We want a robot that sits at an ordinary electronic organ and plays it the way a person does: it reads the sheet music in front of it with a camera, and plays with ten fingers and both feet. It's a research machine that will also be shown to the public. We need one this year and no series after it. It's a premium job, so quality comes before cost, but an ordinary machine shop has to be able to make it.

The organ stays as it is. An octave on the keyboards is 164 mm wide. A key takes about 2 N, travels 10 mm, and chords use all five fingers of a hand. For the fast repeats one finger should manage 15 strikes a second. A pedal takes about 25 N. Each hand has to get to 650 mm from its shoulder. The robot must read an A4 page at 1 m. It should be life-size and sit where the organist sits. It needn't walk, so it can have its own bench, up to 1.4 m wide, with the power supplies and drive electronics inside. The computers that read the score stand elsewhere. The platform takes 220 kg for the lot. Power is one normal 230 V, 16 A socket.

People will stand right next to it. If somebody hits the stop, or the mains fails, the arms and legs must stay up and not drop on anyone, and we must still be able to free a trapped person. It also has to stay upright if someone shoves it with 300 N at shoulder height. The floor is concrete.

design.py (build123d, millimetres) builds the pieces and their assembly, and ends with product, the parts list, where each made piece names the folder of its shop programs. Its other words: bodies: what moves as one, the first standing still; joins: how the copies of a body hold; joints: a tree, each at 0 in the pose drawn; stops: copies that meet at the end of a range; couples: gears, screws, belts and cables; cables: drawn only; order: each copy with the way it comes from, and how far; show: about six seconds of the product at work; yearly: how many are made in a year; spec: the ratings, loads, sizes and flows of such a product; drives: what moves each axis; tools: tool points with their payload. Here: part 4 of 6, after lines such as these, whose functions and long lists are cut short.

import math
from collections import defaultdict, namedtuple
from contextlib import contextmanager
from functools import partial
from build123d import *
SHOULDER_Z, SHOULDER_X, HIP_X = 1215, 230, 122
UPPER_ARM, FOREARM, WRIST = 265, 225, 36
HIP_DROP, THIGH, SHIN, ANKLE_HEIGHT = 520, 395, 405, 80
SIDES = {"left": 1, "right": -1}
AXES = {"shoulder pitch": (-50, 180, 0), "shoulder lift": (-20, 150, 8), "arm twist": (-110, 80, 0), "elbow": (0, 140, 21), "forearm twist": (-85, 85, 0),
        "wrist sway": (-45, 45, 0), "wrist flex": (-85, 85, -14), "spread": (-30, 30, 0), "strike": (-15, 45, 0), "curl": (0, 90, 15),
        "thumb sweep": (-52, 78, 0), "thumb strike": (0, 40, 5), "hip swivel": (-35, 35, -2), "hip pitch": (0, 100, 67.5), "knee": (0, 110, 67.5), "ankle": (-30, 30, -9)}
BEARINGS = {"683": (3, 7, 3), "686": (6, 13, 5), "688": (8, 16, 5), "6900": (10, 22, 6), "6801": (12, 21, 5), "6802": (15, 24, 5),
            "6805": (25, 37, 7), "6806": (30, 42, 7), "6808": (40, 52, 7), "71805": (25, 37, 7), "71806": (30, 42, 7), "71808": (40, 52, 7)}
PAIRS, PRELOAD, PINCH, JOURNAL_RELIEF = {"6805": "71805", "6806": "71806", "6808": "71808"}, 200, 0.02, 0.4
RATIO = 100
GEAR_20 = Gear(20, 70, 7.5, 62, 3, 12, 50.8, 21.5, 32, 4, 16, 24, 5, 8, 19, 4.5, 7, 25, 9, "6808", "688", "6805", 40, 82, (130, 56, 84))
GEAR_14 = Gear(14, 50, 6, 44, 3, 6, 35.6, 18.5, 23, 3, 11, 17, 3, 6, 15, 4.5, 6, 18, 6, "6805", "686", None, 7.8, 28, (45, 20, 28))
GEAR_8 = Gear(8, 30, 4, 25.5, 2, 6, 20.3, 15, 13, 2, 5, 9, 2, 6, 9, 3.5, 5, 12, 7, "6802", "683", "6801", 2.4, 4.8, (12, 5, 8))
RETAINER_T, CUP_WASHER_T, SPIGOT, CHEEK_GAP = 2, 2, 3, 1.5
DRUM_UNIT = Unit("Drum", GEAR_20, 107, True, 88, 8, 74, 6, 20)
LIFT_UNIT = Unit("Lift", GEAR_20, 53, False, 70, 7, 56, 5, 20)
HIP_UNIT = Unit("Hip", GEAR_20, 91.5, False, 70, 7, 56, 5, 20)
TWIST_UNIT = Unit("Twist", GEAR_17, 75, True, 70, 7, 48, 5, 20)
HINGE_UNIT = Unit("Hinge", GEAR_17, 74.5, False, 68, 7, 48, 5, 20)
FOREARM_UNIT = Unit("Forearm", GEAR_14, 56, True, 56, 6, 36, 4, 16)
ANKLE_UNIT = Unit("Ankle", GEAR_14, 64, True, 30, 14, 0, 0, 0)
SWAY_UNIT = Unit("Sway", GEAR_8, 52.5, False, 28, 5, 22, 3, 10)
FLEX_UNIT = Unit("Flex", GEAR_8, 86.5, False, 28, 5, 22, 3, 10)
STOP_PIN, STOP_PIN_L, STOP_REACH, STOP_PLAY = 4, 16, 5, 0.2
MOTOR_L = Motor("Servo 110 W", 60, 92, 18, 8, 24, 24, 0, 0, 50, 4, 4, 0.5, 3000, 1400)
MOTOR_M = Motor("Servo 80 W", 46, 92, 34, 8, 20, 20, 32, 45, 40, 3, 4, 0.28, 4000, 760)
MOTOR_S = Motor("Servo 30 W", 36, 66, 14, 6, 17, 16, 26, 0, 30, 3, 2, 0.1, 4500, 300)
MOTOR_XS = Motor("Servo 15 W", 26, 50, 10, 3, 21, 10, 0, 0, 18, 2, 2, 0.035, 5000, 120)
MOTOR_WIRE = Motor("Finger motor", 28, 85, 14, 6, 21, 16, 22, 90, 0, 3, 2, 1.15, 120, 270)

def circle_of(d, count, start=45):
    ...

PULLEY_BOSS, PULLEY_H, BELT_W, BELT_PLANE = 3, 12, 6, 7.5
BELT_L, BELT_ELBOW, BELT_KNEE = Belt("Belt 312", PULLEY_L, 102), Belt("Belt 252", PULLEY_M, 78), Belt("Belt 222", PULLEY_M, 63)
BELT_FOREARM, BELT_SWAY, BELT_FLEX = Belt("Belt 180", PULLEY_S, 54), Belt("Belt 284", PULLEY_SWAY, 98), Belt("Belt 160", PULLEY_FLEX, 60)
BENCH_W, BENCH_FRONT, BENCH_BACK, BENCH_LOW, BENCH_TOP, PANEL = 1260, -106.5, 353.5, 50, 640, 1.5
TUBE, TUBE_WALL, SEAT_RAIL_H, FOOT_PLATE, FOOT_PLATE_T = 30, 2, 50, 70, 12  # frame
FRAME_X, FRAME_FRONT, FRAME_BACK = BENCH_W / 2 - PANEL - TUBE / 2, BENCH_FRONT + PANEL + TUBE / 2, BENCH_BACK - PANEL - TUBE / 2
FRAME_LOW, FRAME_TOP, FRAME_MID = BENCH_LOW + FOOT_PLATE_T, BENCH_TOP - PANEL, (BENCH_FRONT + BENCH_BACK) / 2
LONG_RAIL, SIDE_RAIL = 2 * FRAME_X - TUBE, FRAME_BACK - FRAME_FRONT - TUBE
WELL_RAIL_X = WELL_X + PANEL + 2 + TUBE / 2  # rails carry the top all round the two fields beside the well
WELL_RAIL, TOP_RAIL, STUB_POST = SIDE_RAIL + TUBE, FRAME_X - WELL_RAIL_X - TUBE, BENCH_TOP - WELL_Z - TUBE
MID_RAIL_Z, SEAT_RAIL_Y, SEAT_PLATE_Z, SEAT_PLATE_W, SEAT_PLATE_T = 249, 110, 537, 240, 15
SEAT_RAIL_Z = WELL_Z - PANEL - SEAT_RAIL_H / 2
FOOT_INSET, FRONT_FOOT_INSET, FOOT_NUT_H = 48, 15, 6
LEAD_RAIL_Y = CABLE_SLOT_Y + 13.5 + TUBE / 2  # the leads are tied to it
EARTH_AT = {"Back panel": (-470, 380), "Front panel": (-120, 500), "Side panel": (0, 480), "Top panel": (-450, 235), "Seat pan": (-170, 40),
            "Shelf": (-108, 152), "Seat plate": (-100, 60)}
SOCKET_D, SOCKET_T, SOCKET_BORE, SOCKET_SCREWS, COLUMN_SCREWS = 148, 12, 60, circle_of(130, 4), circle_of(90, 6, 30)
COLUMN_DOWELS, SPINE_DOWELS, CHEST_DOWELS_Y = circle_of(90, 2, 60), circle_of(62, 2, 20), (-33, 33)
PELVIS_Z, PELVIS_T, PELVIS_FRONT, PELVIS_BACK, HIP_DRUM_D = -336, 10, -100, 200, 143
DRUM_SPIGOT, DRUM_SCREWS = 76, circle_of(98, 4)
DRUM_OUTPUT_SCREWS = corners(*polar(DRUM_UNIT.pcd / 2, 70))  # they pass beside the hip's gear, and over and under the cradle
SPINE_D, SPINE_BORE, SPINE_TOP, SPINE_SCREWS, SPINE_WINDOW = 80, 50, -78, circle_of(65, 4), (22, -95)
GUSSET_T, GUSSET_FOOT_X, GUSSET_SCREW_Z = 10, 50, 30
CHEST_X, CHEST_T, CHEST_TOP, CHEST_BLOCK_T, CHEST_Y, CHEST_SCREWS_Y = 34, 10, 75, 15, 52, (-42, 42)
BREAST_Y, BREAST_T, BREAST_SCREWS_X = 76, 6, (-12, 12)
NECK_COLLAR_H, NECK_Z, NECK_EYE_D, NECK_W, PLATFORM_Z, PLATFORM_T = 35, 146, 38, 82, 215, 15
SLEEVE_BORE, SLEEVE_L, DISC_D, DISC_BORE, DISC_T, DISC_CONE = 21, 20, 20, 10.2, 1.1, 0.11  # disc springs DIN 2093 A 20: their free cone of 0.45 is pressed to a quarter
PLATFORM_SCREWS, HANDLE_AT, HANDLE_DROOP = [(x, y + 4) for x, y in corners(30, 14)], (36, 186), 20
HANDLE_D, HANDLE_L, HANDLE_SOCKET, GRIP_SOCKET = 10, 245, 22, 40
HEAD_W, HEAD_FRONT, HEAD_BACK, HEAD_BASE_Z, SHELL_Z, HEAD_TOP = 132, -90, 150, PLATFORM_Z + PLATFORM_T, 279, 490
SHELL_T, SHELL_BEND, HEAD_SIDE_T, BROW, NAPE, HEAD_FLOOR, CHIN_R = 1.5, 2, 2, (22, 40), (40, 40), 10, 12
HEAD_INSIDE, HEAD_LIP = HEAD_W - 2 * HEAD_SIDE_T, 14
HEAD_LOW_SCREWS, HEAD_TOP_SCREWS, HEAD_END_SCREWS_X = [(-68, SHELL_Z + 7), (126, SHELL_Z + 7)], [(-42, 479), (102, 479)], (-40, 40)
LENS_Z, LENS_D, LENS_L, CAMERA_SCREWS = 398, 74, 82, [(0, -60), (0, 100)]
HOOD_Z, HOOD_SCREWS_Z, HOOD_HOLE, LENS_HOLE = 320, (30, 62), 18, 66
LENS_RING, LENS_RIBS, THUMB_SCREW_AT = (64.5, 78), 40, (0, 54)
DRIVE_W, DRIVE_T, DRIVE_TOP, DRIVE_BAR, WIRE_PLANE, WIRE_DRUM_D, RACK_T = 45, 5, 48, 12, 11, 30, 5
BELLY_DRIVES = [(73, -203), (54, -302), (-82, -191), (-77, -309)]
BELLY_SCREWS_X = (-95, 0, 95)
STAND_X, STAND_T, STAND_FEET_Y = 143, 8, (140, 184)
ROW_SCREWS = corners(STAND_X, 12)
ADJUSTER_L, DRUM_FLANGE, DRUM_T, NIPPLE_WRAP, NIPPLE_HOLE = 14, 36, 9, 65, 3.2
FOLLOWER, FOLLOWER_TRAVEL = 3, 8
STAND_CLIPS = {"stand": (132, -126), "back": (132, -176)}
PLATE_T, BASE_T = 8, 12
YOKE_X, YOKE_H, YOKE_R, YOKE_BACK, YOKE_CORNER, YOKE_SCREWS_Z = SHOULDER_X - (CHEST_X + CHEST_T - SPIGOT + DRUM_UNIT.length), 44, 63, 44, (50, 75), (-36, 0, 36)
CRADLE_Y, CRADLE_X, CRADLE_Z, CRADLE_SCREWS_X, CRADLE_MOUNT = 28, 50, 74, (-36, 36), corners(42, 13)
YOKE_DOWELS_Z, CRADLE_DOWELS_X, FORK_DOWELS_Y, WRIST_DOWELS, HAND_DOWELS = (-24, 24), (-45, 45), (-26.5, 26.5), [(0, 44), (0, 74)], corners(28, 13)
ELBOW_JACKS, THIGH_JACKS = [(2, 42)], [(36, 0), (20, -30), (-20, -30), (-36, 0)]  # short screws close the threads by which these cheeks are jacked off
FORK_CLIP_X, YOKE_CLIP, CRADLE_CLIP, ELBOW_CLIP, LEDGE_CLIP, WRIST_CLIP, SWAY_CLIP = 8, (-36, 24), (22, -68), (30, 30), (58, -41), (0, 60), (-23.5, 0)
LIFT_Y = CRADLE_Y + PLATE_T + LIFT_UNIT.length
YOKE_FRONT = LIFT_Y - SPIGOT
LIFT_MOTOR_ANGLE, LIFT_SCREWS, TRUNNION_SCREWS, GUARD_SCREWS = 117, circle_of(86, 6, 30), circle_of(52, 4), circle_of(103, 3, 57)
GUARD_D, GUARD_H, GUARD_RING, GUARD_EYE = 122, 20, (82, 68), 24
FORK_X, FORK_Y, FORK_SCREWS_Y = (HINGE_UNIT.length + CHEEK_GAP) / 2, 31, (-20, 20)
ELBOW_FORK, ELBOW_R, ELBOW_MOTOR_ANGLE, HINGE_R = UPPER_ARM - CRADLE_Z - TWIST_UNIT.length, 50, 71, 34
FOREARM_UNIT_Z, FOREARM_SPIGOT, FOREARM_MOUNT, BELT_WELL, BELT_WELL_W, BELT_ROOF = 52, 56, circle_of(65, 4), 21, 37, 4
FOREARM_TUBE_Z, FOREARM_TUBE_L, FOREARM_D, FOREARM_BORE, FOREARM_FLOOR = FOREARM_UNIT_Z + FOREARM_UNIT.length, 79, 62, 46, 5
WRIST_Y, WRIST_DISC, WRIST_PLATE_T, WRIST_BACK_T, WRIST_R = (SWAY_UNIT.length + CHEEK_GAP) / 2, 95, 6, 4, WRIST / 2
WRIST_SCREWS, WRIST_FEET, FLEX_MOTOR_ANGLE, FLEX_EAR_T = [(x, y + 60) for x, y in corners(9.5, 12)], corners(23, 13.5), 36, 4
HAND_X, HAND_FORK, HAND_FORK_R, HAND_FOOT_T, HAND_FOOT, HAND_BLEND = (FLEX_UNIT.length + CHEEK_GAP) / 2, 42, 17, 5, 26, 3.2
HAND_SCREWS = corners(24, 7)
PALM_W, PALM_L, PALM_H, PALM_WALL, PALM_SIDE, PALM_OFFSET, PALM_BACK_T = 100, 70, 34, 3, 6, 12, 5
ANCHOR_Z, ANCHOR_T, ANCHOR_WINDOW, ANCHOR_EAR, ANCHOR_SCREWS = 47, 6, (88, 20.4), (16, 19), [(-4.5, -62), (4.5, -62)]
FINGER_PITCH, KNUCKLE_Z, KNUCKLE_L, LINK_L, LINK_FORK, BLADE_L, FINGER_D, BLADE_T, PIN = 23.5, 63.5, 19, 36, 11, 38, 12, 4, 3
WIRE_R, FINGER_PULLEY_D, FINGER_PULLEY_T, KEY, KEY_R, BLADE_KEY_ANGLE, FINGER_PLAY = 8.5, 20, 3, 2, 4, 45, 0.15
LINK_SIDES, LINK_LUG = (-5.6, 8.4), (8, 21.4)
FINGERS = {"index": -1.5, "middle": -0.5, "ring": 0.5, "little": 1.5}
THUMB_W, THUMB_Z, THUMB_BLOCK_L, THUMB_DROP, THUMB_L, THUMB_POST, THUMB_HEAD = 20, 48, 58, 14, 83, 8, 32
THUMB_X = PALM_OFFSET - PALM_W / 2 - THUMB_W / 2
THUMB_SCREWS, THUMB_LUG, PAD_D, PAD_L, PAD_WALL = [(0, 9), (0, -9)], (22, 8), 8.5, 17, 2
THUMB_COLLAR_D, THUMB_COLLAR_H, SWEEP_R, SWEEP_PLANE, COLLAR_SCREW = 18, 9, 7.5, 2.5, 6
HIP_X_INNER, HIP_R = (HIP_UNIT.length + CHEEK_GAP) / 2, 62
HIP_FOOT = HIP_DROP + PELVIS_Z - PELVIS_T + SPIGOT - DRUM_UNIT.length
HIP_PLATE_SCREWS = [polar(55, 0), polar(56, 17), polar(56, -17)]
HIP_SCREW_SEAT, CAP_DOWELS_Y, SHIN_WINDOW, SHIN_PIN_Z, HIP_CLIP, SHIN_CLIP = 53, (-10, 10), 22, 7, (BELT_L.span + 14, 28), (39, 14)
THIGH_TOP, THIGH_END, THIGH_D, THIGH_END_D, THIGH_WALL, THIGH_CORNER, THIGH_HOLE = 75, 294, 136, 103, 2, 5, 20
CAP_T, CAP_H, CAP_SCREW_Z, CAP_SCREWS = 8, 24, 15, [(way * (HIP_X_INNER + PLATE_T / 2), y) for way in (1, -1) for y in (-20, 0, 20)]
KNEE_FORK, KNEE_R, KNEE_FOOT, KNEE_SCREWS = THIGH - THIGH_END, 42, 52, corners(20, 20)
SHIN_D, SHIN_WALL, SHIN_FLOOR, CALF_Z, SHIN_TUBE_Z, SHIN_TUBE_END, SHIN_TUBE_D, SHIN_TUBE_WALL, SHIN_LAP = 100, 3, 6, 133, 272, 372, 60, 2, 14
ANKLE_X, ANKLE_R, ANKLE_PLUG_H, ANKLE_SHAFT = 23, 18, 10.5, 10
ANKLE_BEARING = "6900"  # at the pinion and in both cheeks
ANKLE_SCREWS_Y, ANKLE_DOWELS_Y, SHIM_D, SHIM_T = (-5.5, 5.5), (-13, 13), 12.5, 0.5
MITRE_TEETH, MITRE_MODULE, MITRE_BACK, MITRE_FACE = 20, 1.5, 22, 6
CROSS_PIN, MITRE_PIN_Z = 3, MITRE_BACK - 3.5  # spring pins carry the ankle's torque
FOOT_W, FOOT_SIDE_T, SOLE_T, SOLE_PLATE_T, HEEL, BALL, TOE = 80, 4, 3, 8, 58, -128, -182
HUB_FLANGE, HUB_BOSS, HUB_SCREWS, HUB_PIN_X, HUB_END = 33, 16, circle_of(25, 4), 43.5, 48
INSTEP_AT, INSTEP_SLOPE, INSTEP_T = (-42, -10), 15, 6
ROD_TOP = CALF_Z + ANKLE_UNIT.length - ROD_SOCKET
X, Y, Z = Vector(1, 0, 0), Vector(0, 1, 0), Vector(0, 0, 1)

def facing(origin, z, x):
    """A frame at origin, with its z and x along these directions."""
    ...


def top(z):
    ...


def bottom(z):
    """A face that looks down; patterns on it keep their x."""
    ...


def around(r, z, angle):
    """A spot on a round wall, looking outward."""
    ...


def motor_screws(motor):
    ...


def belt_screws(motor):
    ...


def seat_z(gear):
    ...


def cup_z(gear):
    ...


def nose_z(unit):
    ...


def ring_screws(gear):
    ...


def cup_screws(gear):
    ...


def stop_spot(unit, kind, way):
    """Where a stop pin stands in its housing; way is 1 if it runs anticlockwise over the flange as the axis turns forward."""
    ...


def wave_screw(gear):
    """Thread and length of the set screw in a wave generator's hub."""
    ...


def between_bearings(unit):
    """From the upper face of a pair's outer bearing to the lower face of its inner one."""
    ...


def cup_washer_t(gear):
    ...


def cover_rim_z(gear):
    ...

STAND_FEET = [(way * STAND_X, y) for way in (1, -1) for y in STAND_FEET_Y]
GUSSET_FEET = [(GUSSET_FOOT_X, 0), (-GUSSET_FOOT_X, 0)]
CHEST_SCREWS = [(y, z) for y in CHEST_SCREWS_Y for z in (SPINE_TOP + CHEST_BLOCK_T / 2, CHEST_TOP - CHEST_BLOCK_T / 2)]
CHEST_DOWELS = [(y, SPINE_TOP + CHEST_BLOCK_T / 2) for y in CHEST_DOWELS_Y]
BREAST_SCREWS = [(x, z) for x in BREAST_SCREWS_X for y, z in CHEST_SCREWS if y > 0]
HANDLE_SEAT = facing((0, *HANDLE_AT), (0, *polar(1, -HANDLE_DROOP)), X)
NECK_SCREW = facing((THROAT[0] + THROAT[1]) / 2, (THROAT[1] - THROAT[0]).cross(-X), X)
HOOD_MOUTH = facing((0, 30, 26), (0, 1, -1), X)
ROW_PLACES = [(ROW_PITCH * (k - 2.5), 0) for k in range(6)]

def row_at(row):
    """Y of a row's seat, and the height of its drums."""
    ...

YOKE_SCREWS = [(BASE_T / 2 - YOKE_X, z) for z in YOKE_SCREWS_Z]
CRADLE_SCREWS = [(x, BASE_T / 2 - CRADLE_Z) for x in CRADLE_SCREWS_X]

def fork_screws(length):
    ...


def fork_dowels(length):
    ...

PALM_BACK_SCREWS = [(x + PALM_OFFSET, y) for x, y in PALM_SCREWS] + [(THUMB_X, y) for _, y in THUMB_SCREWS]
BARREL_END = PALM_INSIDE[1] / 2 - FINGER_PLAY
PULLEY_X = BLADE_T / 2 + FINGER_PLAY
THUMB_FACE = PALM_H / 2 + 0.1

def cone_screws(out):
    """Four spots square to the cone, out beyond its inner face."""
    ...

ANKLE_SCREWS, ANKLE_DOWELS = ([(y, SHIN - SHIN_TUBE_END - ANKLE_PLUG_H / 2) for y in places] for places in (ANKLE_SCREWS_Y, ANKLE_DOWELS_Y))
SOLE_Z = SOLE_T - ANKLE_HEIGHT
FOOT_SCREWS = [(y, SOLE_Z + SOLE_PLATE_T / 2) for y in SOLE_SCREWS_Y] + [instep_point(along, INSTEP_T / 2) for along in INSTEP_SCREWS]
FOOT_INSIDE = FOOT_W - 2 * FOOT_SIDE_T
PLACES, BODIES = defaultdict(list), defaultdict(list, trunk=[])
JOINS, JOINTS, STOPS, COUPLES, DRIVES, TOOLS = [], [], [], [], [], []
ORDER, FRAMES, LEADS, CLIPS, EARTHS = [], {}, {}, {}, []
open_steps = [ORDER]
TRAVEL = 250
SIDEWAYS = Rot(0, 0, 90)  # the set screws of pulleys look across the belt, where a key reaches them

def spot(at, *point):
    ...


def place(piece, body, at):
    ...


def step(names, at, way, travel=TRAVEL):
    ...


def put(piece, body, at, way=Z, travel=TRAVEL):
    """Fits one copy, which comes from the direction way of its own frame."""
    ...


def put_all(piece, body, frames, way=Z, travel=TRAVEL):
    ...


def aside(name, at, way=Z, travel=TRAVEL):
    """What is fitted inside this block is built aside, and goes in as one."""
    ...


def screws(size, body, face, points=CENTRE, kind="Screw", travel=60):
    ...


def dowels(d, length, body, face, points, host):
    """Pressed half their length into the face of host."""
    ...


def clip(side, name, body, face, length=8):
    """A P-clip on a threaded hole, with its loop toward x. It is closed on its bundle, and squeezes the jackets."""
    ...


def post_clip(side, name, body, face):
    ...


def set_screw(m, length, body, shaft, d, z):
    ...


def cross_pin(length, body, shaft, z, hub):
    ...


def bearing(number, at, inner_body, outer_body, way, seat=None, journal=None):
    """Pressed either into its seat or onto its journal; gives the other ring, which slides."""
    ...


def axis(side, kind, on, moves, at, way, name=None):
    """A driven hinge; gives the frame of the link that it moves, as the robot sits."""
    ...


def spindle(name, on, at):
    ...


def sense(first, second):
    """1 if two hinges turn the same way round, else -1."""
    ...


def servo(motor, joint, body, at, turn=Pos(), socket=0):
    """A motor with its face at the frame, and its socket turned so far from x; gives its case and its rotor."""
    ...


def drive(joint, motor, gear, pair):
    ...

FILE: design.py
def gear_unit(unit, joint, housing, case, out, spin, carrier, motor=None, turns=None, stop_way=0):
    """Builds a unit into its housing, and gives that. case and out: body and frame of housing and output shaft; spin: frame of the input; carrier: the body that has the motor.
    With a motor the unit is driven directly; turns names the output's hinge, if that is not the joint; with stop_way it has a hard stop.
    Every bearing is pressed onto its shaft while the press can back that shaft's other end."""
    gear, (fixed, at), (turning, out_at) = unit.gear, case, out
    size, input_body = gear.size, f"{joint} motor" if motor else f"{joint} input"
    shell, kind = put(housing, fixed, at), joint.split(" ", 1)[1]
    if stop_way:
        pin = put("Stop pin", fixed, at * Pos(*stop_spot(unit, kind, stop_way), nose_z(unit) - STOP_REACH), -Z, 30)
        JOINS.append([pin, shell, "press"])
    with aside(f"{joint} output shaft", at, -Z):
        shaft = put(f"{unit.name} output shaft", turning, out_at)
        number, (low, high) = PAIRS[gear.bearing] if unit.paired else gear.bearing, between_bearings(unit)
        rings = [bearing(number, at * top(nose_z(unit)), turning, fixed, Z, journal=shaft)]
        if unit.paired:
            put(f"Bearing spacer {size}", turning, out_at * top(low))
    if stop_way:
        STOPS.extend({"joint": joint, "at": end - AXES[kind][2], "between": [shaft, pin]} for end in AXES[kind][:2])
    if unit.paired:
        rings.append(bearing(number, at * top(high), turning, fixed, Z, journal=shaft))
        put(f"Retainer {size}", turning, out_at * top(cup_z(gear) - RETAINER_T))
    JOINS.extend([outer, shell, "glue"] for outer in rings)
    cup = put(f"Gear cup {size}", turning, out_at * top(seat_z(gear)))
    put(f"Cup washer {size}", turning, out_at * top(cup_z(gear) + gear.boss_t))
    length = {5: 14 + 2 * unit.paired, 3: 12, 2: 6}[gear.boss_m]
    screws(f"M{gear.boss_m}x{length}", turning, out_at * top(cup_z(gear) + gear.boss_t + cup_washer_t(gear)), cup_screws(gear))
    ring = put(f"Gear ring {size}", fixed, at * top(seat_z(gear)))
    bore, _, input_width = BEARINGS[gear.input_bearing]
    with aside(f"{joint} wave generator", at):
        if motor:
            put(f"Motor cover {size}", fixed, at)
            pair = servo(motor, joint, fixed, at * Rot(180, 0, 0))
            screws("M3x8", fixed, at * bottom(1 - gear.cover + motor.m + 0.2), motor_screws(motor))
            drive(joint, motor, gear, pair)
        else:
            spindle(input_body, carrier, spin)
            shaft = put(f"Input shaft {bore}", input_body, spin)
            lower = bearing(gear.input_bearing, at * top(1 - gear.cover), input_body, fixed, Z, journal=shaft)
            cover = put(f"Bearing cover {size}", fixed, at)
            upper = bearing(gear.input_bearing, at * top(gear.neck_h - input_width), input_body, fixed, Z, journal=shaft)
            JOINS.extend([outer, cover, "glue"] for outer in (lower, upper))
        wave = put(f"Wave generator {size}", input_body, spin * top(seat_z(gear)), -Z)
        set_screw(*wave_screw(gear), input_body, spin, bore, seat_z(gear) - gear.hub_h / 2)
    screws({20: "M3x16", 17: "M3x16", 14: "M3x14", 8: "M2x10"}[size], fixed, at * top(cover_rim_z(gear)), ring_screws(gear))
    ratio = (-RATIO if fixed == carrier else RATIO + 1) * sense(input_body, turns or joint)
    COUPLES.append({"follows": input_body, "drive": turns or joint, "ratio": ratio, "between": [wave, cup if fixed == carrier else ring], "unit": True})
    return shell


def motor_pulley(wheel):
    return wheel.name.replace("pulley", "motor pulley")


def pulley(belt, body, at):
    wheel = put(motor_pulley(belt.pulley) if body.endswith("motor") else belt.pulley.name, body, at)
    set_screw(*belt.pulley.set_screw, body, at, belt.pulley.bore, BELT_PLANE)
    return wheel


def hook_belt(belt, body, at):
    loop = place(belt.name, body, at * top(BELT_PLANE))
    open_steps[-1].append({"put": [loop], "in_place": "wound"})
    return loop


def belt_couple(joint, wheels, loop):
    COUPLES.append({"follows": f"{joint} motor", "drive": f"{joint} input", "between": wheels, "belt": loop})


def rotor_turn(belt, turn):
    """The sway motor's pulley stands with its holes over the motor's screws."""
    return Pos() if belt is BELT_SWAY else turn


def belt_motor(motor, belt, gear, joint, body, spin, face, plate_t, turn=SIDEWAYS, socket=0):
    """A motor behind a plate that begins at face, a belt's span along x from the input. Its screws stay slack until the belt is on."""
    drive(joint, motor, gear, servo(motor, joint, body, spin * Pos(belt.span, 0, face), rotor_turn(belt, turn), socket))
    size, kind = {4: ("M4x16", "Screw"), 3: ("M3x12", "Button screw"), 2: (f"M2x{plate_t + 4}", "Screw")}[motor.m]
    screws(size, body, spin * Pos(belt.span, 0, face + plate_t), belt_screws(motor), kind)


def belt_stage(belt, gear, joint, body, spin, turn=SIDEWAYS):
    at = spin * top(gear.neck_h)
    wheels = [pulley(belt, f"{joint} input", at * turn), pulley(belt, f"{joint} motor", at * Pos(belt.span, 0) * rotor_turn(belt, turn))]
    belt_couple(joint, wheels, hook_belt(belt, body, at))


def across(side, x):
    """A frame on a joint's axis across a limb, looking outward, with y up the limb."""
    return facing((side * x, 0, 0), side * X, side * Y)


def close_fork(joint, cheek, body, inner_body, unit, at, motor, belt, angle, thickness, points, size, kind="Screw", jacks=()):
    """The second cheek of a fork, with its bearing, motor and belt; at is the unit's frame on the fork's body."""
    spin = at * Rot(0, 0, angle)
    with aside(f"{joint} cheek", at):
        plate = put(cheek, body, at * top(CHEEK_GAP))
        bearing(unit.gear.trunnion, at * top(1), inner_body, body, -Z, plate)
        belt_motor(motor, belt, unit.gear, joint, body, spin, CHEEK_GAP, thickness)
    screws(size, body, at * top(CHEEK_GAP + thickness), points, kind)
    if jacks:
        screws("M4x6", body, at * top(CHEEK_GAP + thickness), jacks, "Button screw")
    belt_stage(belt, unit.gear, joint, body, spin)


def output_screws(unit, body, at, thickness, length):
    screws(f"M{unit.m}x{length}", body, at * bottom(-unit.length - thickness), circle_of(unit.pcd, 4))


def fork_base(body, at, length):
    """With its dowels; gives its frame."""
    base_at = at * top(length - BASE_T)
    with aside(f"{body} fork base", at, -Z):
        base = put("Fork base", body, base_at)
        for way in (1, -1):
            dowels(4, 16, body, at * across(way, FORK_X), fork_dowels(length), base)
    return base_at


def behind_fork(base_at, side, toward):
    """The threaded hole on this side of the back of a fork's base."""
    return base_at * facing((side * FORK_CLIP_X, FORK_Y, BASE_T / 2), Y, toward)


# ---- Hand
def finger_pulley(body, at, host, key_z, way):
    """Keyed to host by a dowel, which is driven from this side through both."""
    wheel = put("Finger pulley", body, at, way, 30)
    key = put(f"Dowel {KEY}x6", body, at * Pos(KEY_R, 0, key_z), -Z if way == -Z else Z, 30)
    JOINS.extend([key, piece, "press"] for piece in (wheel, host))


def finger_pin(body, at, host):
    JOINS.append([put("Knurled pin 3x14", body, at * facing((LINK_SIDES[0], 0, 0), X, Y), Z, 30), host, "press"])


def fingertip(side, name, kind, on, at, piece, length, host):
    """A blade with its pad and pulley, pinned into host."""
    body = f"{side} {name} tip"
    tip = axis(side, kind, on, body, at, X, kind if name == "thumb" else f"{name} {kind}")
    with aside(body, at, -Z, 60):
        blade = put(piece, body, tip * facing((-BLADE_T / 2, 0, 0), X, Y))
        finger_pulley(body, tip * Rot(-BLADE_KEY_ANGLE, 0, 0) * facing((PULLEY_X, 0, 0), X, -Z), blade, -FINGER_PULLEY_T, Z)
        JOINS.append([put("Finger pad", body, tip * top(-length - PAD_WALL), -Z, 30), blade, "glue"])
    finger_pin(on, at, host)


def finger(side, name, hand, at, box):
    knuckle_body, link_body = f"{side} {name} knuckle", f"{side} {name} link"
    root = axis(side, "spread", hand, knuckle_body, at, -SIDES[side] * Y, f"{name} spread")
    with aside(f"{side} {name}", at, -Z, 60):
        finger_pulley(knuckle_body, root * facing((0, -BARREL_END, 0), Y, -Z), put("Knuckle", knuckle_body, root), 0, -Z)
        link = axis(side, "strike", knuckle_body, link_body, root * top(-KNUCKLE_L), X, f"{name} strike")
        with aside(link_body, link, -Z, 30):
            host = put("Finger link", link_body, link)
            finger_pulley(link_body, link * facing((PULLEY_X, 0, 0), X, -Z), host, 0, -X)
        finger_pin(link_body, link, host)
        fingertip(side, name, "curl", link_body, link * top(-LINK_L), "Finger blade", BLADE_L, host)
    JOINS.append([put("Knurled pin 3x34", hand, at * facing((0, PALM_H / 2, 0), -Y, X), Z, 60), box, "press"])


def palm(side, hand, at):
    s = SIDES[side]
    back, middle, thumb = at * Rot(0, 0, 90 - 90 * s), at * Pos(s * PALM_OFFSET, 0), at * Pos(s * THUMB_X, 0)
    FRAMES[f"{side} palm"] = middle
    with aside(f"{side} palm", at, -Z):
        dowels(4, 10, hand, back, HAND_DOWELS, put("Palm back", hand, back))
        box = put("Palm box", hand, middle, -Z)
        put("Thumb block", hand, thumb, -Z)
        screws("M2.5x8", hand, back * top(-2.7), PALM_BACK_SCREWS)
        body = f"{side} thumb post"
        root = axis(side, "thumb sweep", hand, body, thumb * top(-THUMB_Z), s * Y)
        post_at = root * facing((0, 0, 0), -Y, X)
        with aside(f"{side} thumb", root, Y, 80):
            post = put("Thumb post", body, post_at)
            fingertip(side, "thumb", "thumb strike", body, root * Pos(0, THUMB_FACE + THUMB_DROP), "Thumb blade", THUMB_L, post)
        put("Thumb collar", body, post_at * top(THUMB_FACE), Z, 30)
        set_screw(3, 4, body, post_at, THUMB_POST, THUMB_FACE + COLLAR_SCREW)
    screws("M3x10", hand, at * bottom(-PALM_BACK_T), HAND_SCREWS)
    put("Tube anchor", hand, middle * top(-ANCHOR_Z), -Z, 60)
    JOINS.append([put("Knurled pin 3x34", hand, middle * facing((0, PALM_H / 2, -ANCHOR_Z - ANCHOR_T / 2), -Y, X), Z, 60), box, "press"])
    for way in (1, -1):
        screws("M2.5x6", hand, middle * across(way, PALM_W / 2), ANCHOR_SCREWS)
    for name, k in FINGERS.items():
        finger(side, name, hand, middle * Pos(s * k * FINGER_PITCH, 0, -KNUCKLE_Z), box)
    TOOLS.append({"on": box, "at": spot(middle, 0, 0, -KNUCKLE_Z - KNUCKLE_L - LINK_L - BLADE_L), "payload_kg": 0.5})


def wrist(side, forearm, at):
    """From the end of the forearm tube to the fingertips; at lies on the sideways axis."""
    s, block, hand = SIDES[side], f"{side} wrist", f"{side} hand"
    swayed = axis(side, "wrist sway", forearm, block, at, -s * Y)
    flexed = axis(side, "wrist flex", block, hand, swayed * top(-WRIST), X)
    sway, flex = facing((0, CHEEK_GAP - WRIST_Y, 0), -Y, X), across(1, HAND_X - CHEEK_GAP)
    sway_at, flex_at, hand_at = at * sway, swayed * top(-WRIST) * flex, flexed * flex
    flex_spin = flex_at * Rot(0, 0, FLEX_MOTOR_ANGLE)
    plate = sway_at * top(-SWAY_UNIT.length - WRIST_BACK_T)
    put("Wrist back plate", forearm, plate, -Z)
    screws("M3x10", forearm, plate * Rot(0, 180, 0), WRIST_SCREWS)
    clip(side, "forearm", forearm, plate * facing((*WRIST_CLIP, 0), -Z, -s * X), 6)
    with aside(block, sway_at):
        gear_unit(SWAY_UNIT, f"{side} wrist sway", "Sway housing", (block, swayed * sway), (forearm, sway_at), sway_at * Rot(0, 0, 90) * SIDEWAYS, forearm)
        with aside(f"{side} flex unit", swayed, -Z):
            gear_unit(FLEX_UNIT, f"{side} wrist flex", "Flex housing", (block, flex_at), (hand, hand_at), flex_spin * SIDEWAYS, block)
        screws("M3x10", block, swayed * top(5 - WRIST_R), WRIST_FEET)
        clip(side, "wrist", block, swayed * facing((*SWAY_CLIP, 5 - WRIST_R), Z, -X), 6)
    output_screws(SWAY_UNIT, forearm, sway_at, WRIST_BACK_T, 8)
    close_fork(f"{side} wrist sway", "Wrist disc", forearm, block, SWAY_UNIT, sway_at, MOTOR_XS, BELT_SWAY, 90, WRIST_PLATE_T, WRIST_SCREWS, "M3x12", "Button screw")
    put("Hand drive angle", hand, flexed * across(-1, HAND_X))
    output_screws(FLEX_UNIT, hand, hand_at, WRIST_PLATE_T, 10)
    with aside(f"{side} hand angle", hand_at):
        angle = put("Hand idle angle", hand, hand_at * top(CHEEK_GAP))
        bearing(GEAR_8.trunnion, hand_at * top(1), block, hand, -Z, angle)
    belt_motor(MOTOR_XS, BELT_FLEX, GEAR_8, f"{side} wrist flex", block, flex_spin, -FLEX_EAR_T, FLEX_EAR_T)
    belt_stage(BELT_FLEX, GEAR_8, f"{side} wrist flex", block, flex_spin)
    palm(side, hand, flexed * top(-HAND_FORK))


# ---- Arm
def elbow(side, upper, at):
    """From the fork's base down; at lies on the elbow's axis."""
    s, body, forearm, hand_of = SIDES[side], f"{side} elbow link", f"{side} forearm", side.capitalize()
    bent = axis(side, "elbow", upper, body, at, -X)
    rolled = axis(side, "forearm twist", body, forearm, bent, s * Z)
    unit_at, angle = at * across(s, FORK_X - CHEEK_GAP), 90 - s * (90 - ELBOW_MOTOR_ANGLE)
    base_at = fork_base(upper, at, ELBOW_FORK)
    screws("M5x12", upper, at * bottom(ELBOW_FORK - BASE_T + 5.2), circle_of(TWIST_UNIT.pcd, 4))
    put("Elbow drive cheek", upper, at * facing((-s * FORK_X - (s + 1) * PLATE_T / 2, 0, 0), X, Y), -s * Z)
    screws("M5x16", upper, at * across(-s, FORK_X + PLATE_T), fork_screws(ELBOW_FORK))
    with aside(body, unit_at):
        gear_unit(HINGE_UNIT, f"{side} elbow", f"{hand_of} elbow housing", (body, bent * across(s, FORK_X - CHEEK_GAP)), (upper, unit_at), unit_at * Rot(0, 0, angle) * SIDEWAYS, upper,
                  stop_way=-s)
        twist, spin = f"{side} forearm twist", bent * top(-FOREARM_UNIT_Z) * SIDEWAYS
        motor_at = spin * Pos(BELT_FOREARM.span, 0)
        drive(twist, MOTOR_S, GEAR_14, servo(MOTOR_S, twist, body, motor_at * bottom(BELT_WELL + BELT_ROOF)))
        screws("M3x10", body, motor_at * bottom(BELT_WELL), belt_screws(MOTOR_S), "Button screw")
        far = pulley(BELT_FOREARM, f"{twist} motor", motor_at * bottom(GEAR_14.neck_h + 2 * BELT_PLANE))
        with aside(f"{twist} unit", bent, -Z):  # the belt goes into the well with the unit, and slides up onto the motor's pulley
            gear_unit(FOREARM_UNIT, twist, "Forearm housing", (body, spin), (forearm, rolled * top(-FOREARM_UNIT_Z) * SIDEWAYS), spin, body, stop_way=1)
            near = pulley(BELT_FOREARM, f"{twist} input", spin * top(GEAR_14.neck_h))
            belt_couple(twist, [near, far], hook_belt(BELT_FOREARM, body, spin * top(GEAR_14.neck_h)))
        screws("M3x12", body, spin * bottom(-9), FOREARM_MOUNT)
        clip(side, "ledge", body, bent * facing((s * (FORK_X - CHEEK_GAP + nose_z(HINGE_UNIT)), *LEDGE_CLIP), -s * X, Y))
    output_screws(HINGE_UNIT, upper, unit_at, PLATE_T, 14)
    close_fork(f"{side} elbow", f"{hand_of} elbow motor cheek", upper, body, HINGE_UNIT, unit_at, MOTOR_M, BELT_ELBOW, angle, PLATE_T, fork_screws(ELBOW_FORK), "M5x16",
               jacks=[(s * x, y) for x, y in ELBOW_JACKS])
    clip(side, "upper arm", upper, at * facing((-s * (FORK_X + PLATE_T), *ELBOW_CLIP), -s * X, Y))
    post_clip(side, "sheaths", upper, behind_fork(base_at, s, s * X))
    with aside(f"{forearm} tube", rolled, -Z):
        tube_copy = put("Forearm tube", forearm, rolled * top(-FOREARM_TUBE_Z))
        for way in (1, -1):
            dowels(4, 8, forearm, rolled * facing((0, way * WRIST_Y, -FOREARM), way * Y, -way * X), WRIST_DOWELS, tube_copy)
    screws("M4x10", forearm, rolled * bottom(-FOREARM_TUBE_Z - FOREARM_FLOOR), circle_of(FOREARM_UNIT.pcd, 4))
    wrist(side, forearm, rolled * top(-FOREARM))


def shoulder_drum(side):
    """The pitch unit on its chest plate, with the base of the yoke."""
    s, joint, yoke = SIDES[side], f"{side} shoulder pitch", f"{side} yoke"
    pitched = axis(side, "shoulder pitch", "trunk", yoke, Pos(s * SHOULDER_X, 0, SHOULDER_Z), -X)
    at = facing((s * (CHEST_X + CHEST_T - SPIGOT), 0, SHOULDER_Z), -s * X, Y)
    with aside(f"{joint} unit", at, -Z):
        gear_unit(DRUM_UNIT, joint, "Shoulder drum", ("trunk", at), (yoke, pitched * facing((-s * (YOKE_X + DRUM_UNIT.length), 0, 0), -s * X, Y)), at * SIDEWAYS, "trunk")
        base_at = pitched * facing((-s * YOKE_X, 0, 0), s * X, Y)
        with aside(f"{yoke} base", base_at):
            base = put("Yoke base", yoke, base_at)
            for x, way in ((YOKE_BACK, X), (-YOKE_FRONT, -X)):
                dowels(5, 16, yoke, base_at * facing((x, 0, BASE_T / 2), way, Y), [(z, 0) for z in YOKE_DOWELS_Z], base)
        screws("M6x12", yoke, base_at * top(BASE_T - DRUM_UNIT.m - 0.2), DRUM_OUTPUT_SCREWS)
        put("Chest plate", "trunk", facing((s * CHEST_X + (s - 1) * CHEST_T / 2, 0, SHOULDER_Z), X, Y), -s * Z)
        screws("M6x20", "trunk", at * top(CHEST_T - SPIGOT), DRUM_SCREWS)
        belt_motor(MOTOR_L, BELT_L, GEAR_20, joint, "trunk", at, -SPIGOT, CHEST_T)
        belt_stage(BELT_L, GEAR_20, joint, "trunk", at)
    screws("M6x20", "trunk", top(SHOULDER_Z) * across(s, CHEST_X + CHEST_T), [(y, z) for y, z in CHEST_SCREWS if z < 0])


def arm(side):
    s, yoke, cradle, upper = SIDES[side], f"{side} yoke", f"{side} cradle", f"{side} upper arm"
    pitched = FRAMES[yoke]
    lifted = axis(side, "shoulder lift", yoke, cradle, pitched, -s * Y)
    twisted = axis(side, "arm twist", cradle, upper, lifted, s * Z)

    def front(y):
        return facing((0, -y, 0), -Y, X)

    def yoke_plate(y):
        """For a plate whose front face lies at y, with its x pointing away from the body."""
        return pitched * facing((0, y + (s + 1) * PLATE_T / 2, 0), -s * Y, s * X)

    with aside(f"{side} arm", pitched, -Y, 500):
        twist_at = lifted * top(-CRADLE_Z)
        gear_unit(TWIST_UNIT, f"{side} arm twist", "Twist housing", (cradle, twist_at), (upper, twisted * top(-CRADLE_Z)), twist_at, cradle, motor=MOTOR_M, stop_way=-s)
        with aside(f"{cradle} base", twist_at):
            base = put("Cradle base", cradle, twist_at)
            for way in (Y, -Y):
                dowels(5, 16, cradle, twist_at * facing(way * CRADLE_Y + Z * BASE_T / 2, way, X), [(x, 0) for x in CRADLE_DOWELS_X], base)
        screws("M4x20", cradle, twist_at * top(BASE_T), CRADLE_MOUNT)
        joint, spin = f"{side} shoulder lift", pitched * front(LIFT_Y) * Rot(0, 0, 90 + s * (LIFT_MOTOR_ANGLE - 90))
        with aside(f"{joint} unit", pitched, -Y):
            gear_unit(LIFT_UNIT, joint, "Lift housing", (yoke, spin), (cradle, lifted * front(LIFT_Y)), spin * SIDEWAYS, yoke)
            put("Cradle drive cheek", cradle, lifted * front(CRADLE_Y), -Z)
            output_screws(LIFT_UNIT, cradle, lifted * front(LIFT_Y), PLATE_T, 14)
            put("Yoke front", yoke, yoke_plate(-YOKE_FRONT - PLATE_T), s * Z)
            screws("M4x16", yoke, spin * top(PLATE_T - SPIGOT), LIFT_SCREWS)
            belt_motor(MOTOR_L, BELT_L, GEAR_20, joint, yoke, spin, -SPIGOT, PLATE_T)
            belt_stage(BELT_L, GEAR_20, joint, yoke, spin)
            if side == "right":
                face = pitched * front(YOKE_FRONT + PLATE_T)
                guard = put("Shoulder guard", yoke, face)
                screws("M4x20", yoke, face * top(GUARD_H - 6), [(-x, y) for x, y in GUARD_SCREWS])
                JOINS.append([put("Guard ring", yoke, face * top(GUARD_H - 1)), guard, "glue"])
                JOINS.append([put("Guard plug", yoke, face * Pos(0, 25, GUARD_H - 1)), guard, "glue"])
        screws("M6x16", cradle, lifted * front(CRADLE_Y + PLATE_T), CRADLE_SCREWS)
        behind = lifted * facing((0, CRADLE_Y, 0), Y, -X)
        with aside(f"{cradle} cheek", behind):
            cheek = put("Cradle idle cheek", cradle, behind)
            bearing(GEAR_20.trunnion, behind * top(CHEEK_GAP), yoke, cradle, Z, cheek)
        screws("M6x16", cradle, behind * top(PLATE_T), CRADLE_SCREWS)
        elbow(side, upper, twisted * top(-UPPER_ARM))
    screws("M6x16", yoke, pitched * front(YOKE_FRONT + PLATE_T), [(s * x, z) for x, z in YOKE_SCREWS])
    back = pitched * facing((0, YOKE_BACK + PLATE_T, 0), Y, -X)
    put("Yoke back", yoke, yoke_plate(YOKE_BACK), -s * Z)
    screws("M6x16", yoke, back, [(-s * x, z) for x, z in YOKE_SCREWS])
    put("Trunnion", yoke, back)
    screws("M4x12", yoke, back * top(6), TRUNNION_SCREWS)
    post_clip(side, "yoke", yoke, back * facing((-s * YOKE_CLIP[0], YOKE_CLIP[1], 0), Z, Y))
    post_clip(side, "cradle", cradle, behind * facing((s * CRADLE_CLIP[0], CRADLE_CLIP[1], PLATE_T), Z, s * X))

# ---- Leg
def ankle(side, shin, at):
    """The ankle's drive, calf and foot; at lies on the knee's axis."""
    foot, rod, joint = f"{side} foot", f"{side} ankle rod", f"{side} ankle"
    low, unit_at, in_mesh = at * top(-SHIN), at * top(-CALF_Z), Rot(0, 0, 180 / MITRE_TEETH + AXES["ankle"][2])
    tipped = axis(side, "ankle", shin, foot, low, -X)
    spindle(rod, shin, unit_at)
    with aside(f"{joint} unit", at, -Z, 400):
        gear_unit(ANKLE_UNIT, joint, "Ankle housing", (shin, unit_at * SIDEWAYS), (rod, unit_at * in_mesh), unit_at * SIDEWAYS, shin, motor=MOTOR_S, turns=rod)
    for angle in range(0, 360, 90):
        screws("M4x8", shin, unit_at * around(SHIN_D / 2, 5, angle), kind="Button screw")
    with aside(f"{side} calf", at, -Z, 400):
        calf = put("Calf", shin, unit_at)
        tube_copy = put("Shin tube", shin, at * top(-SHIN_TUBE_Z), -Z)
        plug = put("Ankle plug", shin, at * top(-SHIN_TUBE_END), -Z)
        JOINS.extend([[tube_copy, calf, "glue"], [plug, tube_copy, "glue"]])
        for z in (SHIN_TUBE_Z + SHIN_PIN_Z, SHIN_TUBE_END - SHIN_PIN_Z):
            JOINS.append([put(f"Spring pin {CROSS_PIN}x6", shin, at * around(SHIN_TUBE_D / 2 - 3, -z, 90), travel=20), tube_copy, "press"])
        seat = at * top(-SHIN_TUBE_END - ANKLE_PLUG_H)
        ring = bearing(ANKLE_BEARING, seat, rod, shin, -Z, plug)
        with aside(f"{rod} shims", at, Z, 400):
            stem = put("Ankle rod", rod, at * top(-ROD_TOP) * in_mesh)
            put("Shim pack", rod, seat * top(BEARINGS[ANKLE_BEARING][2]), -Z, 30)
        put("Shim pack", rod, seat * top(-SHIM_T), -Z, 30)
        pinion = put("Mitre gear", rod, low * in_mesh, -Z)
        cross_pin(20, rod, low * in_mesh, MITRE_PIN_Z, stem)
        for way in (1, -1):
            dowels(4, 16, shin, low * across(way, ANKLE_X), ANKLE_DOWELS, plug)
    for angle in range(0, 360, 90):
        screws("M4x8", shin, unit_at * around(SHIN_D / 2, -5, angle), kind="Button screw")
    JOINS.append([ring, stem, "glue"])
    wheel = put("Mitre gear", foot, tipped * across(1, 0))
    rings = []
    for way in (1, -1):
        with aside(f"{joint} cheek {way}", low * across(way, 0)):
            cheek = put("Ankle cheek", shin, low * across(way, ANKLE_X))
            rings.append(bearing(ANKLE_BEARING, low * across(way, ANKLE_X + PLATE_T - BEARINGS[ANKLE_BEARING][2]), foot, shin, Z, cheek))
        screws("M4x16", shin, low * across(way, ANKLE_X + PLATE_T), ANKLE_SCREWS)
    shaft = put("Ankle shaft", foot, tipped * across(1, 0))
    JOINS.extend([inner, shaft, "glue"] for inner in rings)
    cross_pin(20, foot, tipped * across(1, 0), MITRE_PIN_Z, shaft)
    COUPLES.append({"follows": rod, "drive": joint, "ratio": 1, "between": [pinion, wheel]})
    for way in (1, -1):
        outward = tipped * across(way, 0)
        put("Shim pack", foot, outward * top(ANKLE_X + PLATE_T), travel=30)
        with aside(f"{foot} side {way}", outward):
            hub = put("Ankle hub", foot, outward)
            put("Foot side", foot, tipped * across(1, way * FOOT_INSIDE / 2 + (way - 1) * FOOT_SIDE_T / 2), way * Z)
            screws("M4x8", foot, outward * top(FOOT_W / 2), HUB_SCREWS, "Button screw")
        cross_pin(16, foot, outward, HUB_PIN_X, hub)
    with aside(f"{side} sole", tipped, -Z):
        plate = put("Sole plate", foot, tipped * top(SOLE_Z))
        JOINS.append([put("Sole", foot, tipped * top(-ANKLE_HEIGHT), -Z), plate, "glue"])
    put("Instep", foot, tipped * Pos(0, *INSTEP_AT) * Rot(INSTEP_SLOPE, 0, 0), -Y)
    for way in (1, -1):
        screws("M3x10", foot, tipped * across(way, FOOT_W / 2), [(way * y, z) for y, z in FOOT_SCREWS], "Button screw")


def knee(side, thigh, at):
    s, shin, joint = SIDES[side], f"{side} shin", f"{side} knee"
    bent, unit_at = axis(side, "knee", thigh, shin, at, X), at * across(s, FORK_X - CHEEK_GAP)
    base_at = fork_base(thigh, at, KNEE_FORK)
    screws("M5x16", thigh, at * bottom(KNEE_FORK - BASE_T + 5.2), circle_of(TWIST_UNIT.pcd, 4))
    put("Knee drive cheek", thigh, at * across(-s, FORK_X))
    screws("M5x16", thigh, at * across(-s, FORK_X + PLATE_T), fork_screws(KNEE_FORK))
    with aside(f"{joint} unit", unit_at):
        gear_unit(HINGE_UNIT, joint, "Knee housing", (shin, bent * across(s, FORK_X - CHEEK_GAP)), (thigh, unit_at), unit_at * Rot(0, 0, 90) * SIDEWAYS, thigh, stop_way=s)
    output_screws(HINGE_UNIT, thigh, unit_at, PLATE_T, 14)
    close_fork(joint, "Knee motor cheek", thigh, shin, HINGE_UNIT, unit_at, MOTOR_M, BELT_KNEE, 90, PLATE_T, fork_screws(KNEE_FORK), "M5x16")
    clip(side, "knee", thigh, behind_fork(base_at, s, -Z))
    with aside(f"{shin} cup", bent, -Z):
        put("Shin cup", shin, bent * top(-KNEE_FOOT))
        clip(side, "shin", shin, bent * facing((-s * SHIN_CLIP[0], SHIN_CLIP[1], -KNEE_FOOT), Z, -s * X))
    screws("M5x16", shin, bent * bottom(-KNEE_FOOT - SHIN_FLOOR), KNEE_SCREWS)
    ankle(side, shin, bent)


def leg(side):
    s, hip, thigh, swivel, pitch = SIDES[side], f"{side} hip", f"{side} thigh", f"{side} hip swivel", f"{side} hip pitch"
    turned = axis(side, "hip swivel", "trunk", hip, Pos(s * HIP_X, 0, SHOULDER_Z - HIP_DROP), s * Z)
    raised = axis(side, "hip pitch", hip, thigh, turned, -X)
    drum_at = Pos(s * HIP_X, 0, SHOULDER_Z + PELVIS_Z - PELVIS_T + SPIGOT) * Rot(0, 0, 90)
    case, out = turned * across(s, HIP_X_INNER - CHEEK_GAP), raised * across(s, HIP_X_INNER - CHEEK_GAP)
    spin, turn = case * Rot(0, 0, 90 - 90 * s), Rot(0, 0, -90 * s)
    belt_motor(MOTOR_L, BELT_L, GEAR_20, swivel, "trunk", drum_at, -SPIGOT, PELVIS_T, turn)
    with aside(f"{side} leg", drum_at, -Z):
        gear_unit(DRUM_UNIT, swivel, "Hip drum", ("trunk", drum_at), (hip, turned * top(HIP_FOOT + DRUM_UNIT.length)), drum_at * turn, "trunk")
        with aside(f"{pitch} unit", turned, -Z):
            gear_unit(HIP_UNIT, pitch, "Hip housing", (hip, case), (thigh, out), spin * turn, hip)
        screws("M6x60", hip, turned * bottom(HIP_FOOT - HIP_SCREW_SEAT), DRUM_OUTPUT_SCREWS, travel=150)

        def thigh_cheek_at(piece, z):
            at = out * top(z)
            cheek = put(piece, thigh, at)
            dowels(3, 16, thigh, at * facing((0, -THIGH_TOP, PLATE_T / 2), -Y, X), [(y, 0) for y in CAP_DOWELS_Y], cheek)
            return cheek

        with aside(f"{pitch} drive cheek", out, -Z):
            thigh_cheek_at("Thigh drive cheek", -HIP_UNIT.length - PLATE_T)
        output_screws(HIP_UNIT, thigh, out, PLATE_T, 14)
        with aside(f"{pitch} cheek", out):
            bearing(GEAR_20.trunnion, out * top(1), hip, thigh, -Z, thigh_cheek_at("Thigh idle cheek", CHEEK_GAP))
        screws("M4x6", thigh, out * top(CHEEK_GAP + PLATE_T), THIGH_JACKS, "Button screw")
        put("Hip motor plate", hip, spin)
        screws("M4x16", hip, spin * top(PLATE_T), HIP_PLATE_SCREWS)
        belt_motor(MOTOR_L, BELT_L, GEAR_20, pitch, hip, spin, 0, PLATE_T, turn, 90 * s)  # its socket looks up, away from the column
        belt_stage(BELT_L, GEAR_20, pitch, hip, spin, turn)
        clip(side, "hip", hip, spin * facing((HIP_CLIP[0], s * HIP_CLIP[1], PLATE_T), Z, s * Y))
        mouth = raised * top(-THIGH_TOP)
        put("Thigh cap", thigh, mouth, -Z)
        screws("M4x16", thigh, mouth * bottom(-CAP_T), CAP_SCREWS)
        with aside(f"{thigh} cone", mouth, -Z):
            cone = put("Thigh cone", thigh, mouth)
            JOINS.append([put("Thigh ring", thigh, raised * top(THIGH_WALL - THIGH_END)), cone, "glue"])
        faces = cone_screws(THIGH_WALL)
        clip(side, "thigh", thigh, mouth * faces.pop(s < 0) * Rot(0, 0, 90 * s), 10)  # under the screw that is outside and behind
        for face in faces:
            screws("M4x8", thigh, mouth * face, kind="Button screw")
        knee(side, thigh, raised * top(-THIGH))
    screws("M6x20", "trunk", drum_at * top(PELVIS_T - SPIGOT), DRUM_SCREWS)
    belt_stage(BELT_L, GEAR_20, swivel, "trunk", drum_at, turn)


# ---- Trunk and head
CHEST, PELVIS = top(SHOULDER_Z), top(SHOULDER_Z + PELVIS_Z)
DRIVE_FRAMES = {}
SHEATH_FRICTION, SHEATH_BEND = 0.055, 900  # of a wire in its PTFE liner; degrees through which the most winding sheath turns
WIRE_EFFICIENCY = math.exp(-SHEATH_FRICTION * math.radians(SHEATH_BEND))


def wire_torque(motor_torque, r):
    """At a joint whose pulley has the radius r: the pulling wire loses its share in its sheath, and drags the returning one through the other.
    An idle finger takes about 18 % of its motor's rating, and loses 0.4 of wire at a reversal, which the card adds to each stroke."""
    pull = 2000 * motor_torque / WIRE_DRUM_D + FOLLOWER
    return (pull * WIRE_EFFICIENCY - FOLLOWER / WIRE_EFFICIENCY) * r / 1000


def wire_drive(joint, at):
    """Motor, bracket and drum of one finger axis, on the face of a rack."""
    DRIVE_FRAMES[joint], body, turn = at, f"{joint} motor", Rot(0, 0, -90)
    pair = servo(MOTOR_WIRE, joint, "trunk", at * top(-RACK_T), turn)
    put("Drive bracket", "trunk", at, travel=60)
    screws("M3x12", "trunk", at * top(DRIVE_T - 3.2), motor_screws(MOTOR_WIRE))
    put("Wire drum", body, at * top(WIRE_PLANE - DRUM_T / 2) * turn, travel=60)
    set_screw(3, 10, body, at * turn, MOTOR_WIRE.shaft, WIRE_PLANE)
    put_all("Adjuster", "trunk", [at * facing((way * WIRE_DRUM_D / 2, DRIVE_TOP, WIRE_PLANE), Y, X) for way in (1, -1)], travel=ADJUSTER_L)
    r = SWEEP_R if "sweep" in joint else WIRE_R
    ratio = round(2 * r / WIRE_DRUM_D, 4)
    COUPLES.append({"follows": body, "drive": joint, "ratio": ratio, "cable": True})
    rated = math.floor(100 * wire_torque(MOTOR_WIRE.torque, r)) / 100
    DRIVES.append({"joint": joint, "by": pair, "rated": rated, "peak": 2 * rated, "speed": round(6 * MOTOR_WIRE.rpm / ratio)})


def wire_drives():
    for row, name in enumerate(FINGERS):
        bar = CHEST * facing((0, *row_at(row)), Y, -X)
        with aside(f"{name} drives", bar):
            put("Drive bar", "trunk", bar)
            joints = [f"left {name} {kind}" for kind in ("curl", "strike", "spread")] + [f"right {name} {kind}" for kind in ("spread", "strike", "curl")]
            for joint, point in zip(joints, ROW_PLACES):
                wire_drive(joint, bar * Pos(*point, RACK_T))
        screws("M3x12", "trunk", bar * top(RACK_T), ROW_SCREWS)
    rack = CHEST * facing((0, PELVIS_FRONT, 0), -Y, X)
    with aside("thumb drives", rack):
        put("Belly rack", "trunk", rack)
        for joint, point in zip([f"{side} thumb {kind}" for side in SIDES for kind in ("sweep", "strike")], BELLY_DRIVES):
            wire_drive(joint, rack * Pos(*point, RACK_T))
    screws("M4x12", "trunk", rack * top(RACK_T), [(x, PELVIS_Z - PELVIS_T / 2) for x in BELLY_SCREWS_X])


def head():
    put("Neck bracket", "trunk", CHEST)
    put("Head platform", "trunk", CHEST * top(PLATFORM_Z))
    put("Head base", "trunk", CHEST)
    screws("M5x30", "trunk", CHEST * top(HEAD_BASE_Z + HEAD_FLOOR - 5.2), PLATFORM_SCREWS)
    put("Thumb screw", "trunk", CHEST * Pos(*THUMB_SCREW_AT) * bottom(PLATFORM_Z), travel=30)
    put("Neck screw", "trunk", CHEST * NECK_SCREW, travel=30)
    put("Camera", "trunk", CHEST)
    screws("M6x20", "trunk", CHEST * bottom(HEAD_BASE_Z), [(x, -y) for x, y in CAMERA_SCREWS])
    with aside("head shell", CHEST):
        put("Head shell", "trunk", CHEST)
        put("Cable hood", "trunk", CHEST * Pos(0, HEAD_BACK, HOOD_Z), Y)
        put("Cable gland", "trunk", CHEST * Pos(0, HEAD_BACK, HOOD_Z) * HOOD_MOUTH, travel=30)
        screws("M3x8", "trunk", CHEST * facing((0, HEAD_BACK - SHELL_T, HOOD_Z), -Y, X), [(0, z) for z in HOOD_SCREWS_Z])
    for y, way in ((HEAD_FRONT, -1), (HEAD_BACK, 1)):
        screws("M3x6", "trunk", CHEST * facing((0, y, HEAD_LOW_SCREWS[0][1]), way * Y, X), [(x, 0) for x in HEAD_END_SCREWS_X])
    for way in (1, -1):
        put("Head side", "trunk", CHEST * across(1, way * HEAD_INSIDE / 2 + (way - 1) * HEAD_SIDE_T / 2), way * Z)
        screws("M3x8", "trunk", CHEST * across(way, HEAD_W / 2), [(way * y, z) for y, z in HEAD_LOW_SCREWS])
        if way > 0:
            put_all("Head post", "trunk", [CHEST * across(1, -HEAD_INSIDE / 2) * Pos(*point) for point in HEAD_TOP_SCREWS], -Z)
        screws("M3x8", "trunk", CHEST * across(way, HEAD_W / 2), [(way * y, z) for y, z in HEAD_TOP_SCREWS])
    lens = CHEST * facing((0, HEAD_FRONT, LENS_Z), -Y, X)
    step([place("Lens barrel", "trunk", lens), place("Lens glass", "trunk", lens)], lens, Z)
    rod = put("Tilt handle", "trunk", CHEST * HANDLE_SEAT)
    JOINS.extend([[rod, "Neck bracket-1", "glue"], [put("Handle grip", "trunk", CHEST * HANDLE_SEAT * top(HANDLE_L - GRIP_SOCKET)), rod, "glue"]])


def trunk():
    dowels(5, 16, "trunk", PELVIS * top(-PELVIS_T), COLUMN_DOWELS, "Column-1")
    with aside("pelvis", PELVIS, Z, 900):
        put("Pelvis plate", "trunk", PELVIS * top(-PELVIS_T))
        with aside("spine", PELVIS):
            spine = put("Spine", "trunk", PELVIS)
            dowels(5, 16, "trunk", PELVIS * bottom(0), [(x, -y) for x, y in SPINE_DOWELS], spine)
            dowels(5, 16, "trunk", CHEST * top(SPINE_TOP), SPINE_DOWELS, spine)
        screws("M6x20", "trunk", PELVIS * bottom(-PELVIS_T), SPINE_SCREWS)
        for turn in (0, 180):
            put("Gusset", "trunk", PELVIS * Rot(0, 0, turn) * facing((0, GUSSET_T / 2, 0), -Y, X), Y)
            screws("M4x16", "trunk", PELVIS * around(SPINE_D / 2 + 7, GUSSET_SCREW_Z, turn))
        screws("M4x12", "trunk", PELVIS * bottom(4.2 - PELVIS_T), GUSSET_FEET)
        for side in SIDES:
            leg(side)
        put_all("Drive stand", "trunk", [CHEST * across(1, way * STAND_X - STAND_T / 2) for way in (1, -1)], Y)
        screws("M4x16", "trunk", PELVIS * bottom(-PELVIS_T), [(x, -y) for x, y in STAND_FEET])
    screws("M5x20", "trunk", PELVIS, COLUMN_SCREWS)
    with aside("chest floor", CHEST):
        floor = put("Chest floor", "trunk", CHEST * top(SPINE_TOP))
        for way in (1, -1):
            dowels(5, 16, "trunk", CHEST * across(way, CHEST_X), CHEST_DOWELS, floor)
    screws("M6x25", "trunk", CHEST * top(SPINE_TOP + CHEST_BLOCK_T), SPINE_SCREWS)
    shoulder_drum("left")
    shoulder_drum("right")
    with aside("neck", CHEST):
        put("Chest roof", "trunk", CHEST * top(CHEST_TOP - CHEST_BLOCK_T))
        put("Neck collar", "trunk", CHEST * top(CHEST_TOP))
        put("Neck eye", "trunk", CHEST * top(NECK_Z) * across(1, -NECK_EYE_D / 2), Y)
        screws("M8x65", "trunk", CHEST * bottom(CHEST_TOP - CHEST_BLOCK_T))
    for side, s in SIDES.items():
        screws("M6x20", "trunk", CHEST * across(s, CHEST_X + CHEST_T), [(y, z) for y, z in CHEST_SCREWS if z > 0])
    with aside("head", CHEST):
        head()
    screws("M10x80", "trunk", CHEST * top(NECK_Z) * across(1, NECK_W / 2 - 10))
    sleeve = CHEST * top(NECK_Z) * across(-1, NECK_EYE_D / 2)
    put("Neck sleeve", "trunk", sleeve)
    for k in range(2):
        put("Disc spring", "trunk", sleeve * top(SLEEVE_L + k * DISC_T))
    put("Dome nut", "trunk", sleeve * top(SLEEVE_L + 2 * DISC_T + DISC_CONE))
    put("Breast cover", "trunk", CHEST, -Y)
    screws("M4x12", "trunk", CHEST * facing((0, -CHEST_Y - BREAST_T, 0), -Y, X), BREAST_SCREWS)
    for side in SIDES:
        arm(side)
    wire_drives()
    for side, s in SIDES.items():
        for (name, point), way in zip(STAND_CLIPS.items(), (-Y, Y)):
            clip(side, name, "trunk", CHEST * facing((s * (STAND_X + STAND_T / 2), *point), s * X, way))


# ---- Bench
CARD_FRAMES = {}
BACK_PANEL = facing((0, BENCH_BACK - PANEL, 0), Y, -X)
FRAME_TUBES = [("Corner post", FRAME_TOP - FRAME_LOW, TUBE), ("Side rail", SIDE_RAIL, TUBE), ("Back rail", LONG_RAIL, TUBE), ("Shelf rail", LONG_RAIL, TUBE), ("Seat rail", LONG_RAIL, SEAT_RAIL_H),
               ("Well rail", WELL_RAIL, TUBE)]


def bench_frame():
    def weld(piece, at, way, *to):
        copy = put(piece, "trunk", at, way)
        JOINS.extend([copy, other, "weld"] for other in to)
        return copy

    middle, posts, low_rails, seat_sides, top_sides = (FRAME_LOW + FRAME_TOP) / 2, {}, {}, {}, {}
    for way, (first, second) in ((-1, (-Y, -X)), (1, (X, Y))):
        with aside(f"bench end {way}", Pos(), way * X):
            posts[way, 0] = weld("Corner post", facing((way * FRAME_X, FRAME_FRONT, middle), first, Z), Z)
            rails = [weld("Side rail", Pos(way * FRAME_X, FRAME_MID, z) * Rot(0, 0, 90), X, posts[way, 0]) for z in (FRAME_LOW + TUBE / 2, SEAT_RAIL_Z, FRAME_TOP - TUBE / 2)]
            posts[way, 1] = weld("Corner post", facing((way * FRAME_X, FRAME_BACK, middle), second, Z), X, *rails)
            seat_sides[way], top_sides[way] = rails[1:]
        if way < 0:
            front = [weld("Shelf rail", Pos(0, FRAME_FRONT, MID_RAIL_Z), X, posts[way, 0]), weld("Seat rail", Pos(0, FRAME_FRONT, SEAT_RAIL_Z), X, posts[way, 0])]
            seat = [weld(piece, Pos(0, y, SEAT_RAIL_Z), X, seat_sides[way]) for piece, y in (("Seat rail", SEAT_RAIL_Y), ("Lead rail", LEAD_RAIL_Y))]
            back = [weld("Shelf rail", Pos(0, FRAME_BACK, MID_RAIL_Z) * Rot(0, 0, 180), -X, posts[way, 1])]
            back += [weld("Back rail", Pos(0, FRAME_BACK, z), X, posts[way, 1]) for z in (FRAME_LOW + TUBE / 2, FRAME_TOP - TUBE / 2)]
        low_rails[way] = rails[0]
    JOINS.extend([rail, end, "weld"] for rails, end in ((front, posts[1, 0]), (seat, seat_sides[1]), (back, posts[1, 1])) for rail in rails)
    weld("Seat plate", top(SEAT_PLATE_Z), Z, front[1], seat[0])
    for way in (-1, 1):
        stub = weld("Stub post", facing((way * WELL_RAIL_X, FRAME_FRONT, FRAME_TOP - TUBE - STUB_POST / 2), Y, Z), X, front[1])
        well = weld("Well rail", Pos(way * WELL_RAIL_X, FRAME_MID - TUBE / 2, FRAME_TOP - TUBE / 2) * Rot(0, 0, 90), Z, stub, back[2])
        for y, end in ((FRAME_FRONT, posts[way, 0]), (FRAME_MID, top_sides[way])):
            weld("Top rail", Pos(way * (FRAME_X + WELL_RAIL_X) / 2, y, FRAME_TOP - TUBE / 2), Z, well, end)
        for end, (piece, y, inward, inset) in enumerate((("Front foot plate", FRAME_FRONT, 1, FRONT_FOOT_INSET), ("Back foot plate", FRAME_BACK, -1, FOOT_INSET))):
            corner, up = Pos(way * (FRAME_X + TUBE / 2), y - inward * TUBE / 2), -way * inward
            at = corner * facing((-way * FOOT_PLATE / 2, inward * FOOT_PLATE / 2, BENCH_LOW + FOOT_PLATE_T * (up < 0)), up * Z, -way * X)
            weld(piece, at, -up * Z, posts[way, end], low_rails[way])
            foot = corner * Pos(-way * FOOT_INSET, inward * inset)
            with aside(f"bench foot {way} {end}", foot, -Z):
                put("Anchor foot" if end else "Levelling foot", "trunk", foot)
                put("Foot nut", "trunk", foot * top(BENCH_LOW - FOOT_NUT_H))


def frame_tube_at(at):
    """The tube of the frame in whose wall this place lies."""
    for piece, length, height in FRAME_TUBES:
        for k, frame in enumerate(PLACES[piece], 1):
            x, y, z = (frame.inverse() * at).position
            if abs(x) < length / 2 and abs(y) < TUBE / 2 and abs(z) < height / 2:
                return f"{piece}-{k}"


def earth_lug(at):
    """On bare metal, with its lock washer; gives the face for the nut."""
    EARTHS.append(at)
    put("Earth terminal", "trunk", at, travel=30)
    put("Lock washer", "trunk", at * top(0.8), travel=30)
    return at * top(1.7)


def earth_stud(sheet, at, thickness):
    JOINS.append([put("Earth stud", "trunk", at * top(-thickness), -Z, 30), sheet, "press"])
    put("Earth nut", "trunk", earth_lug(at), travel=30)


def earthed(panel, at):
    """A panel with its stud on the inner face."""
    earth_stud(put(panel, "trunk", at), at * Pos(*EARTH_AT[panel]) * bottom(0), PANEL)


def fit_panel(panel, at, travel=TRAVEL):
    with aside(f"{panel.lower()} {len(EARTHS)}", at, travel=travel):
        earthed(panel, at)
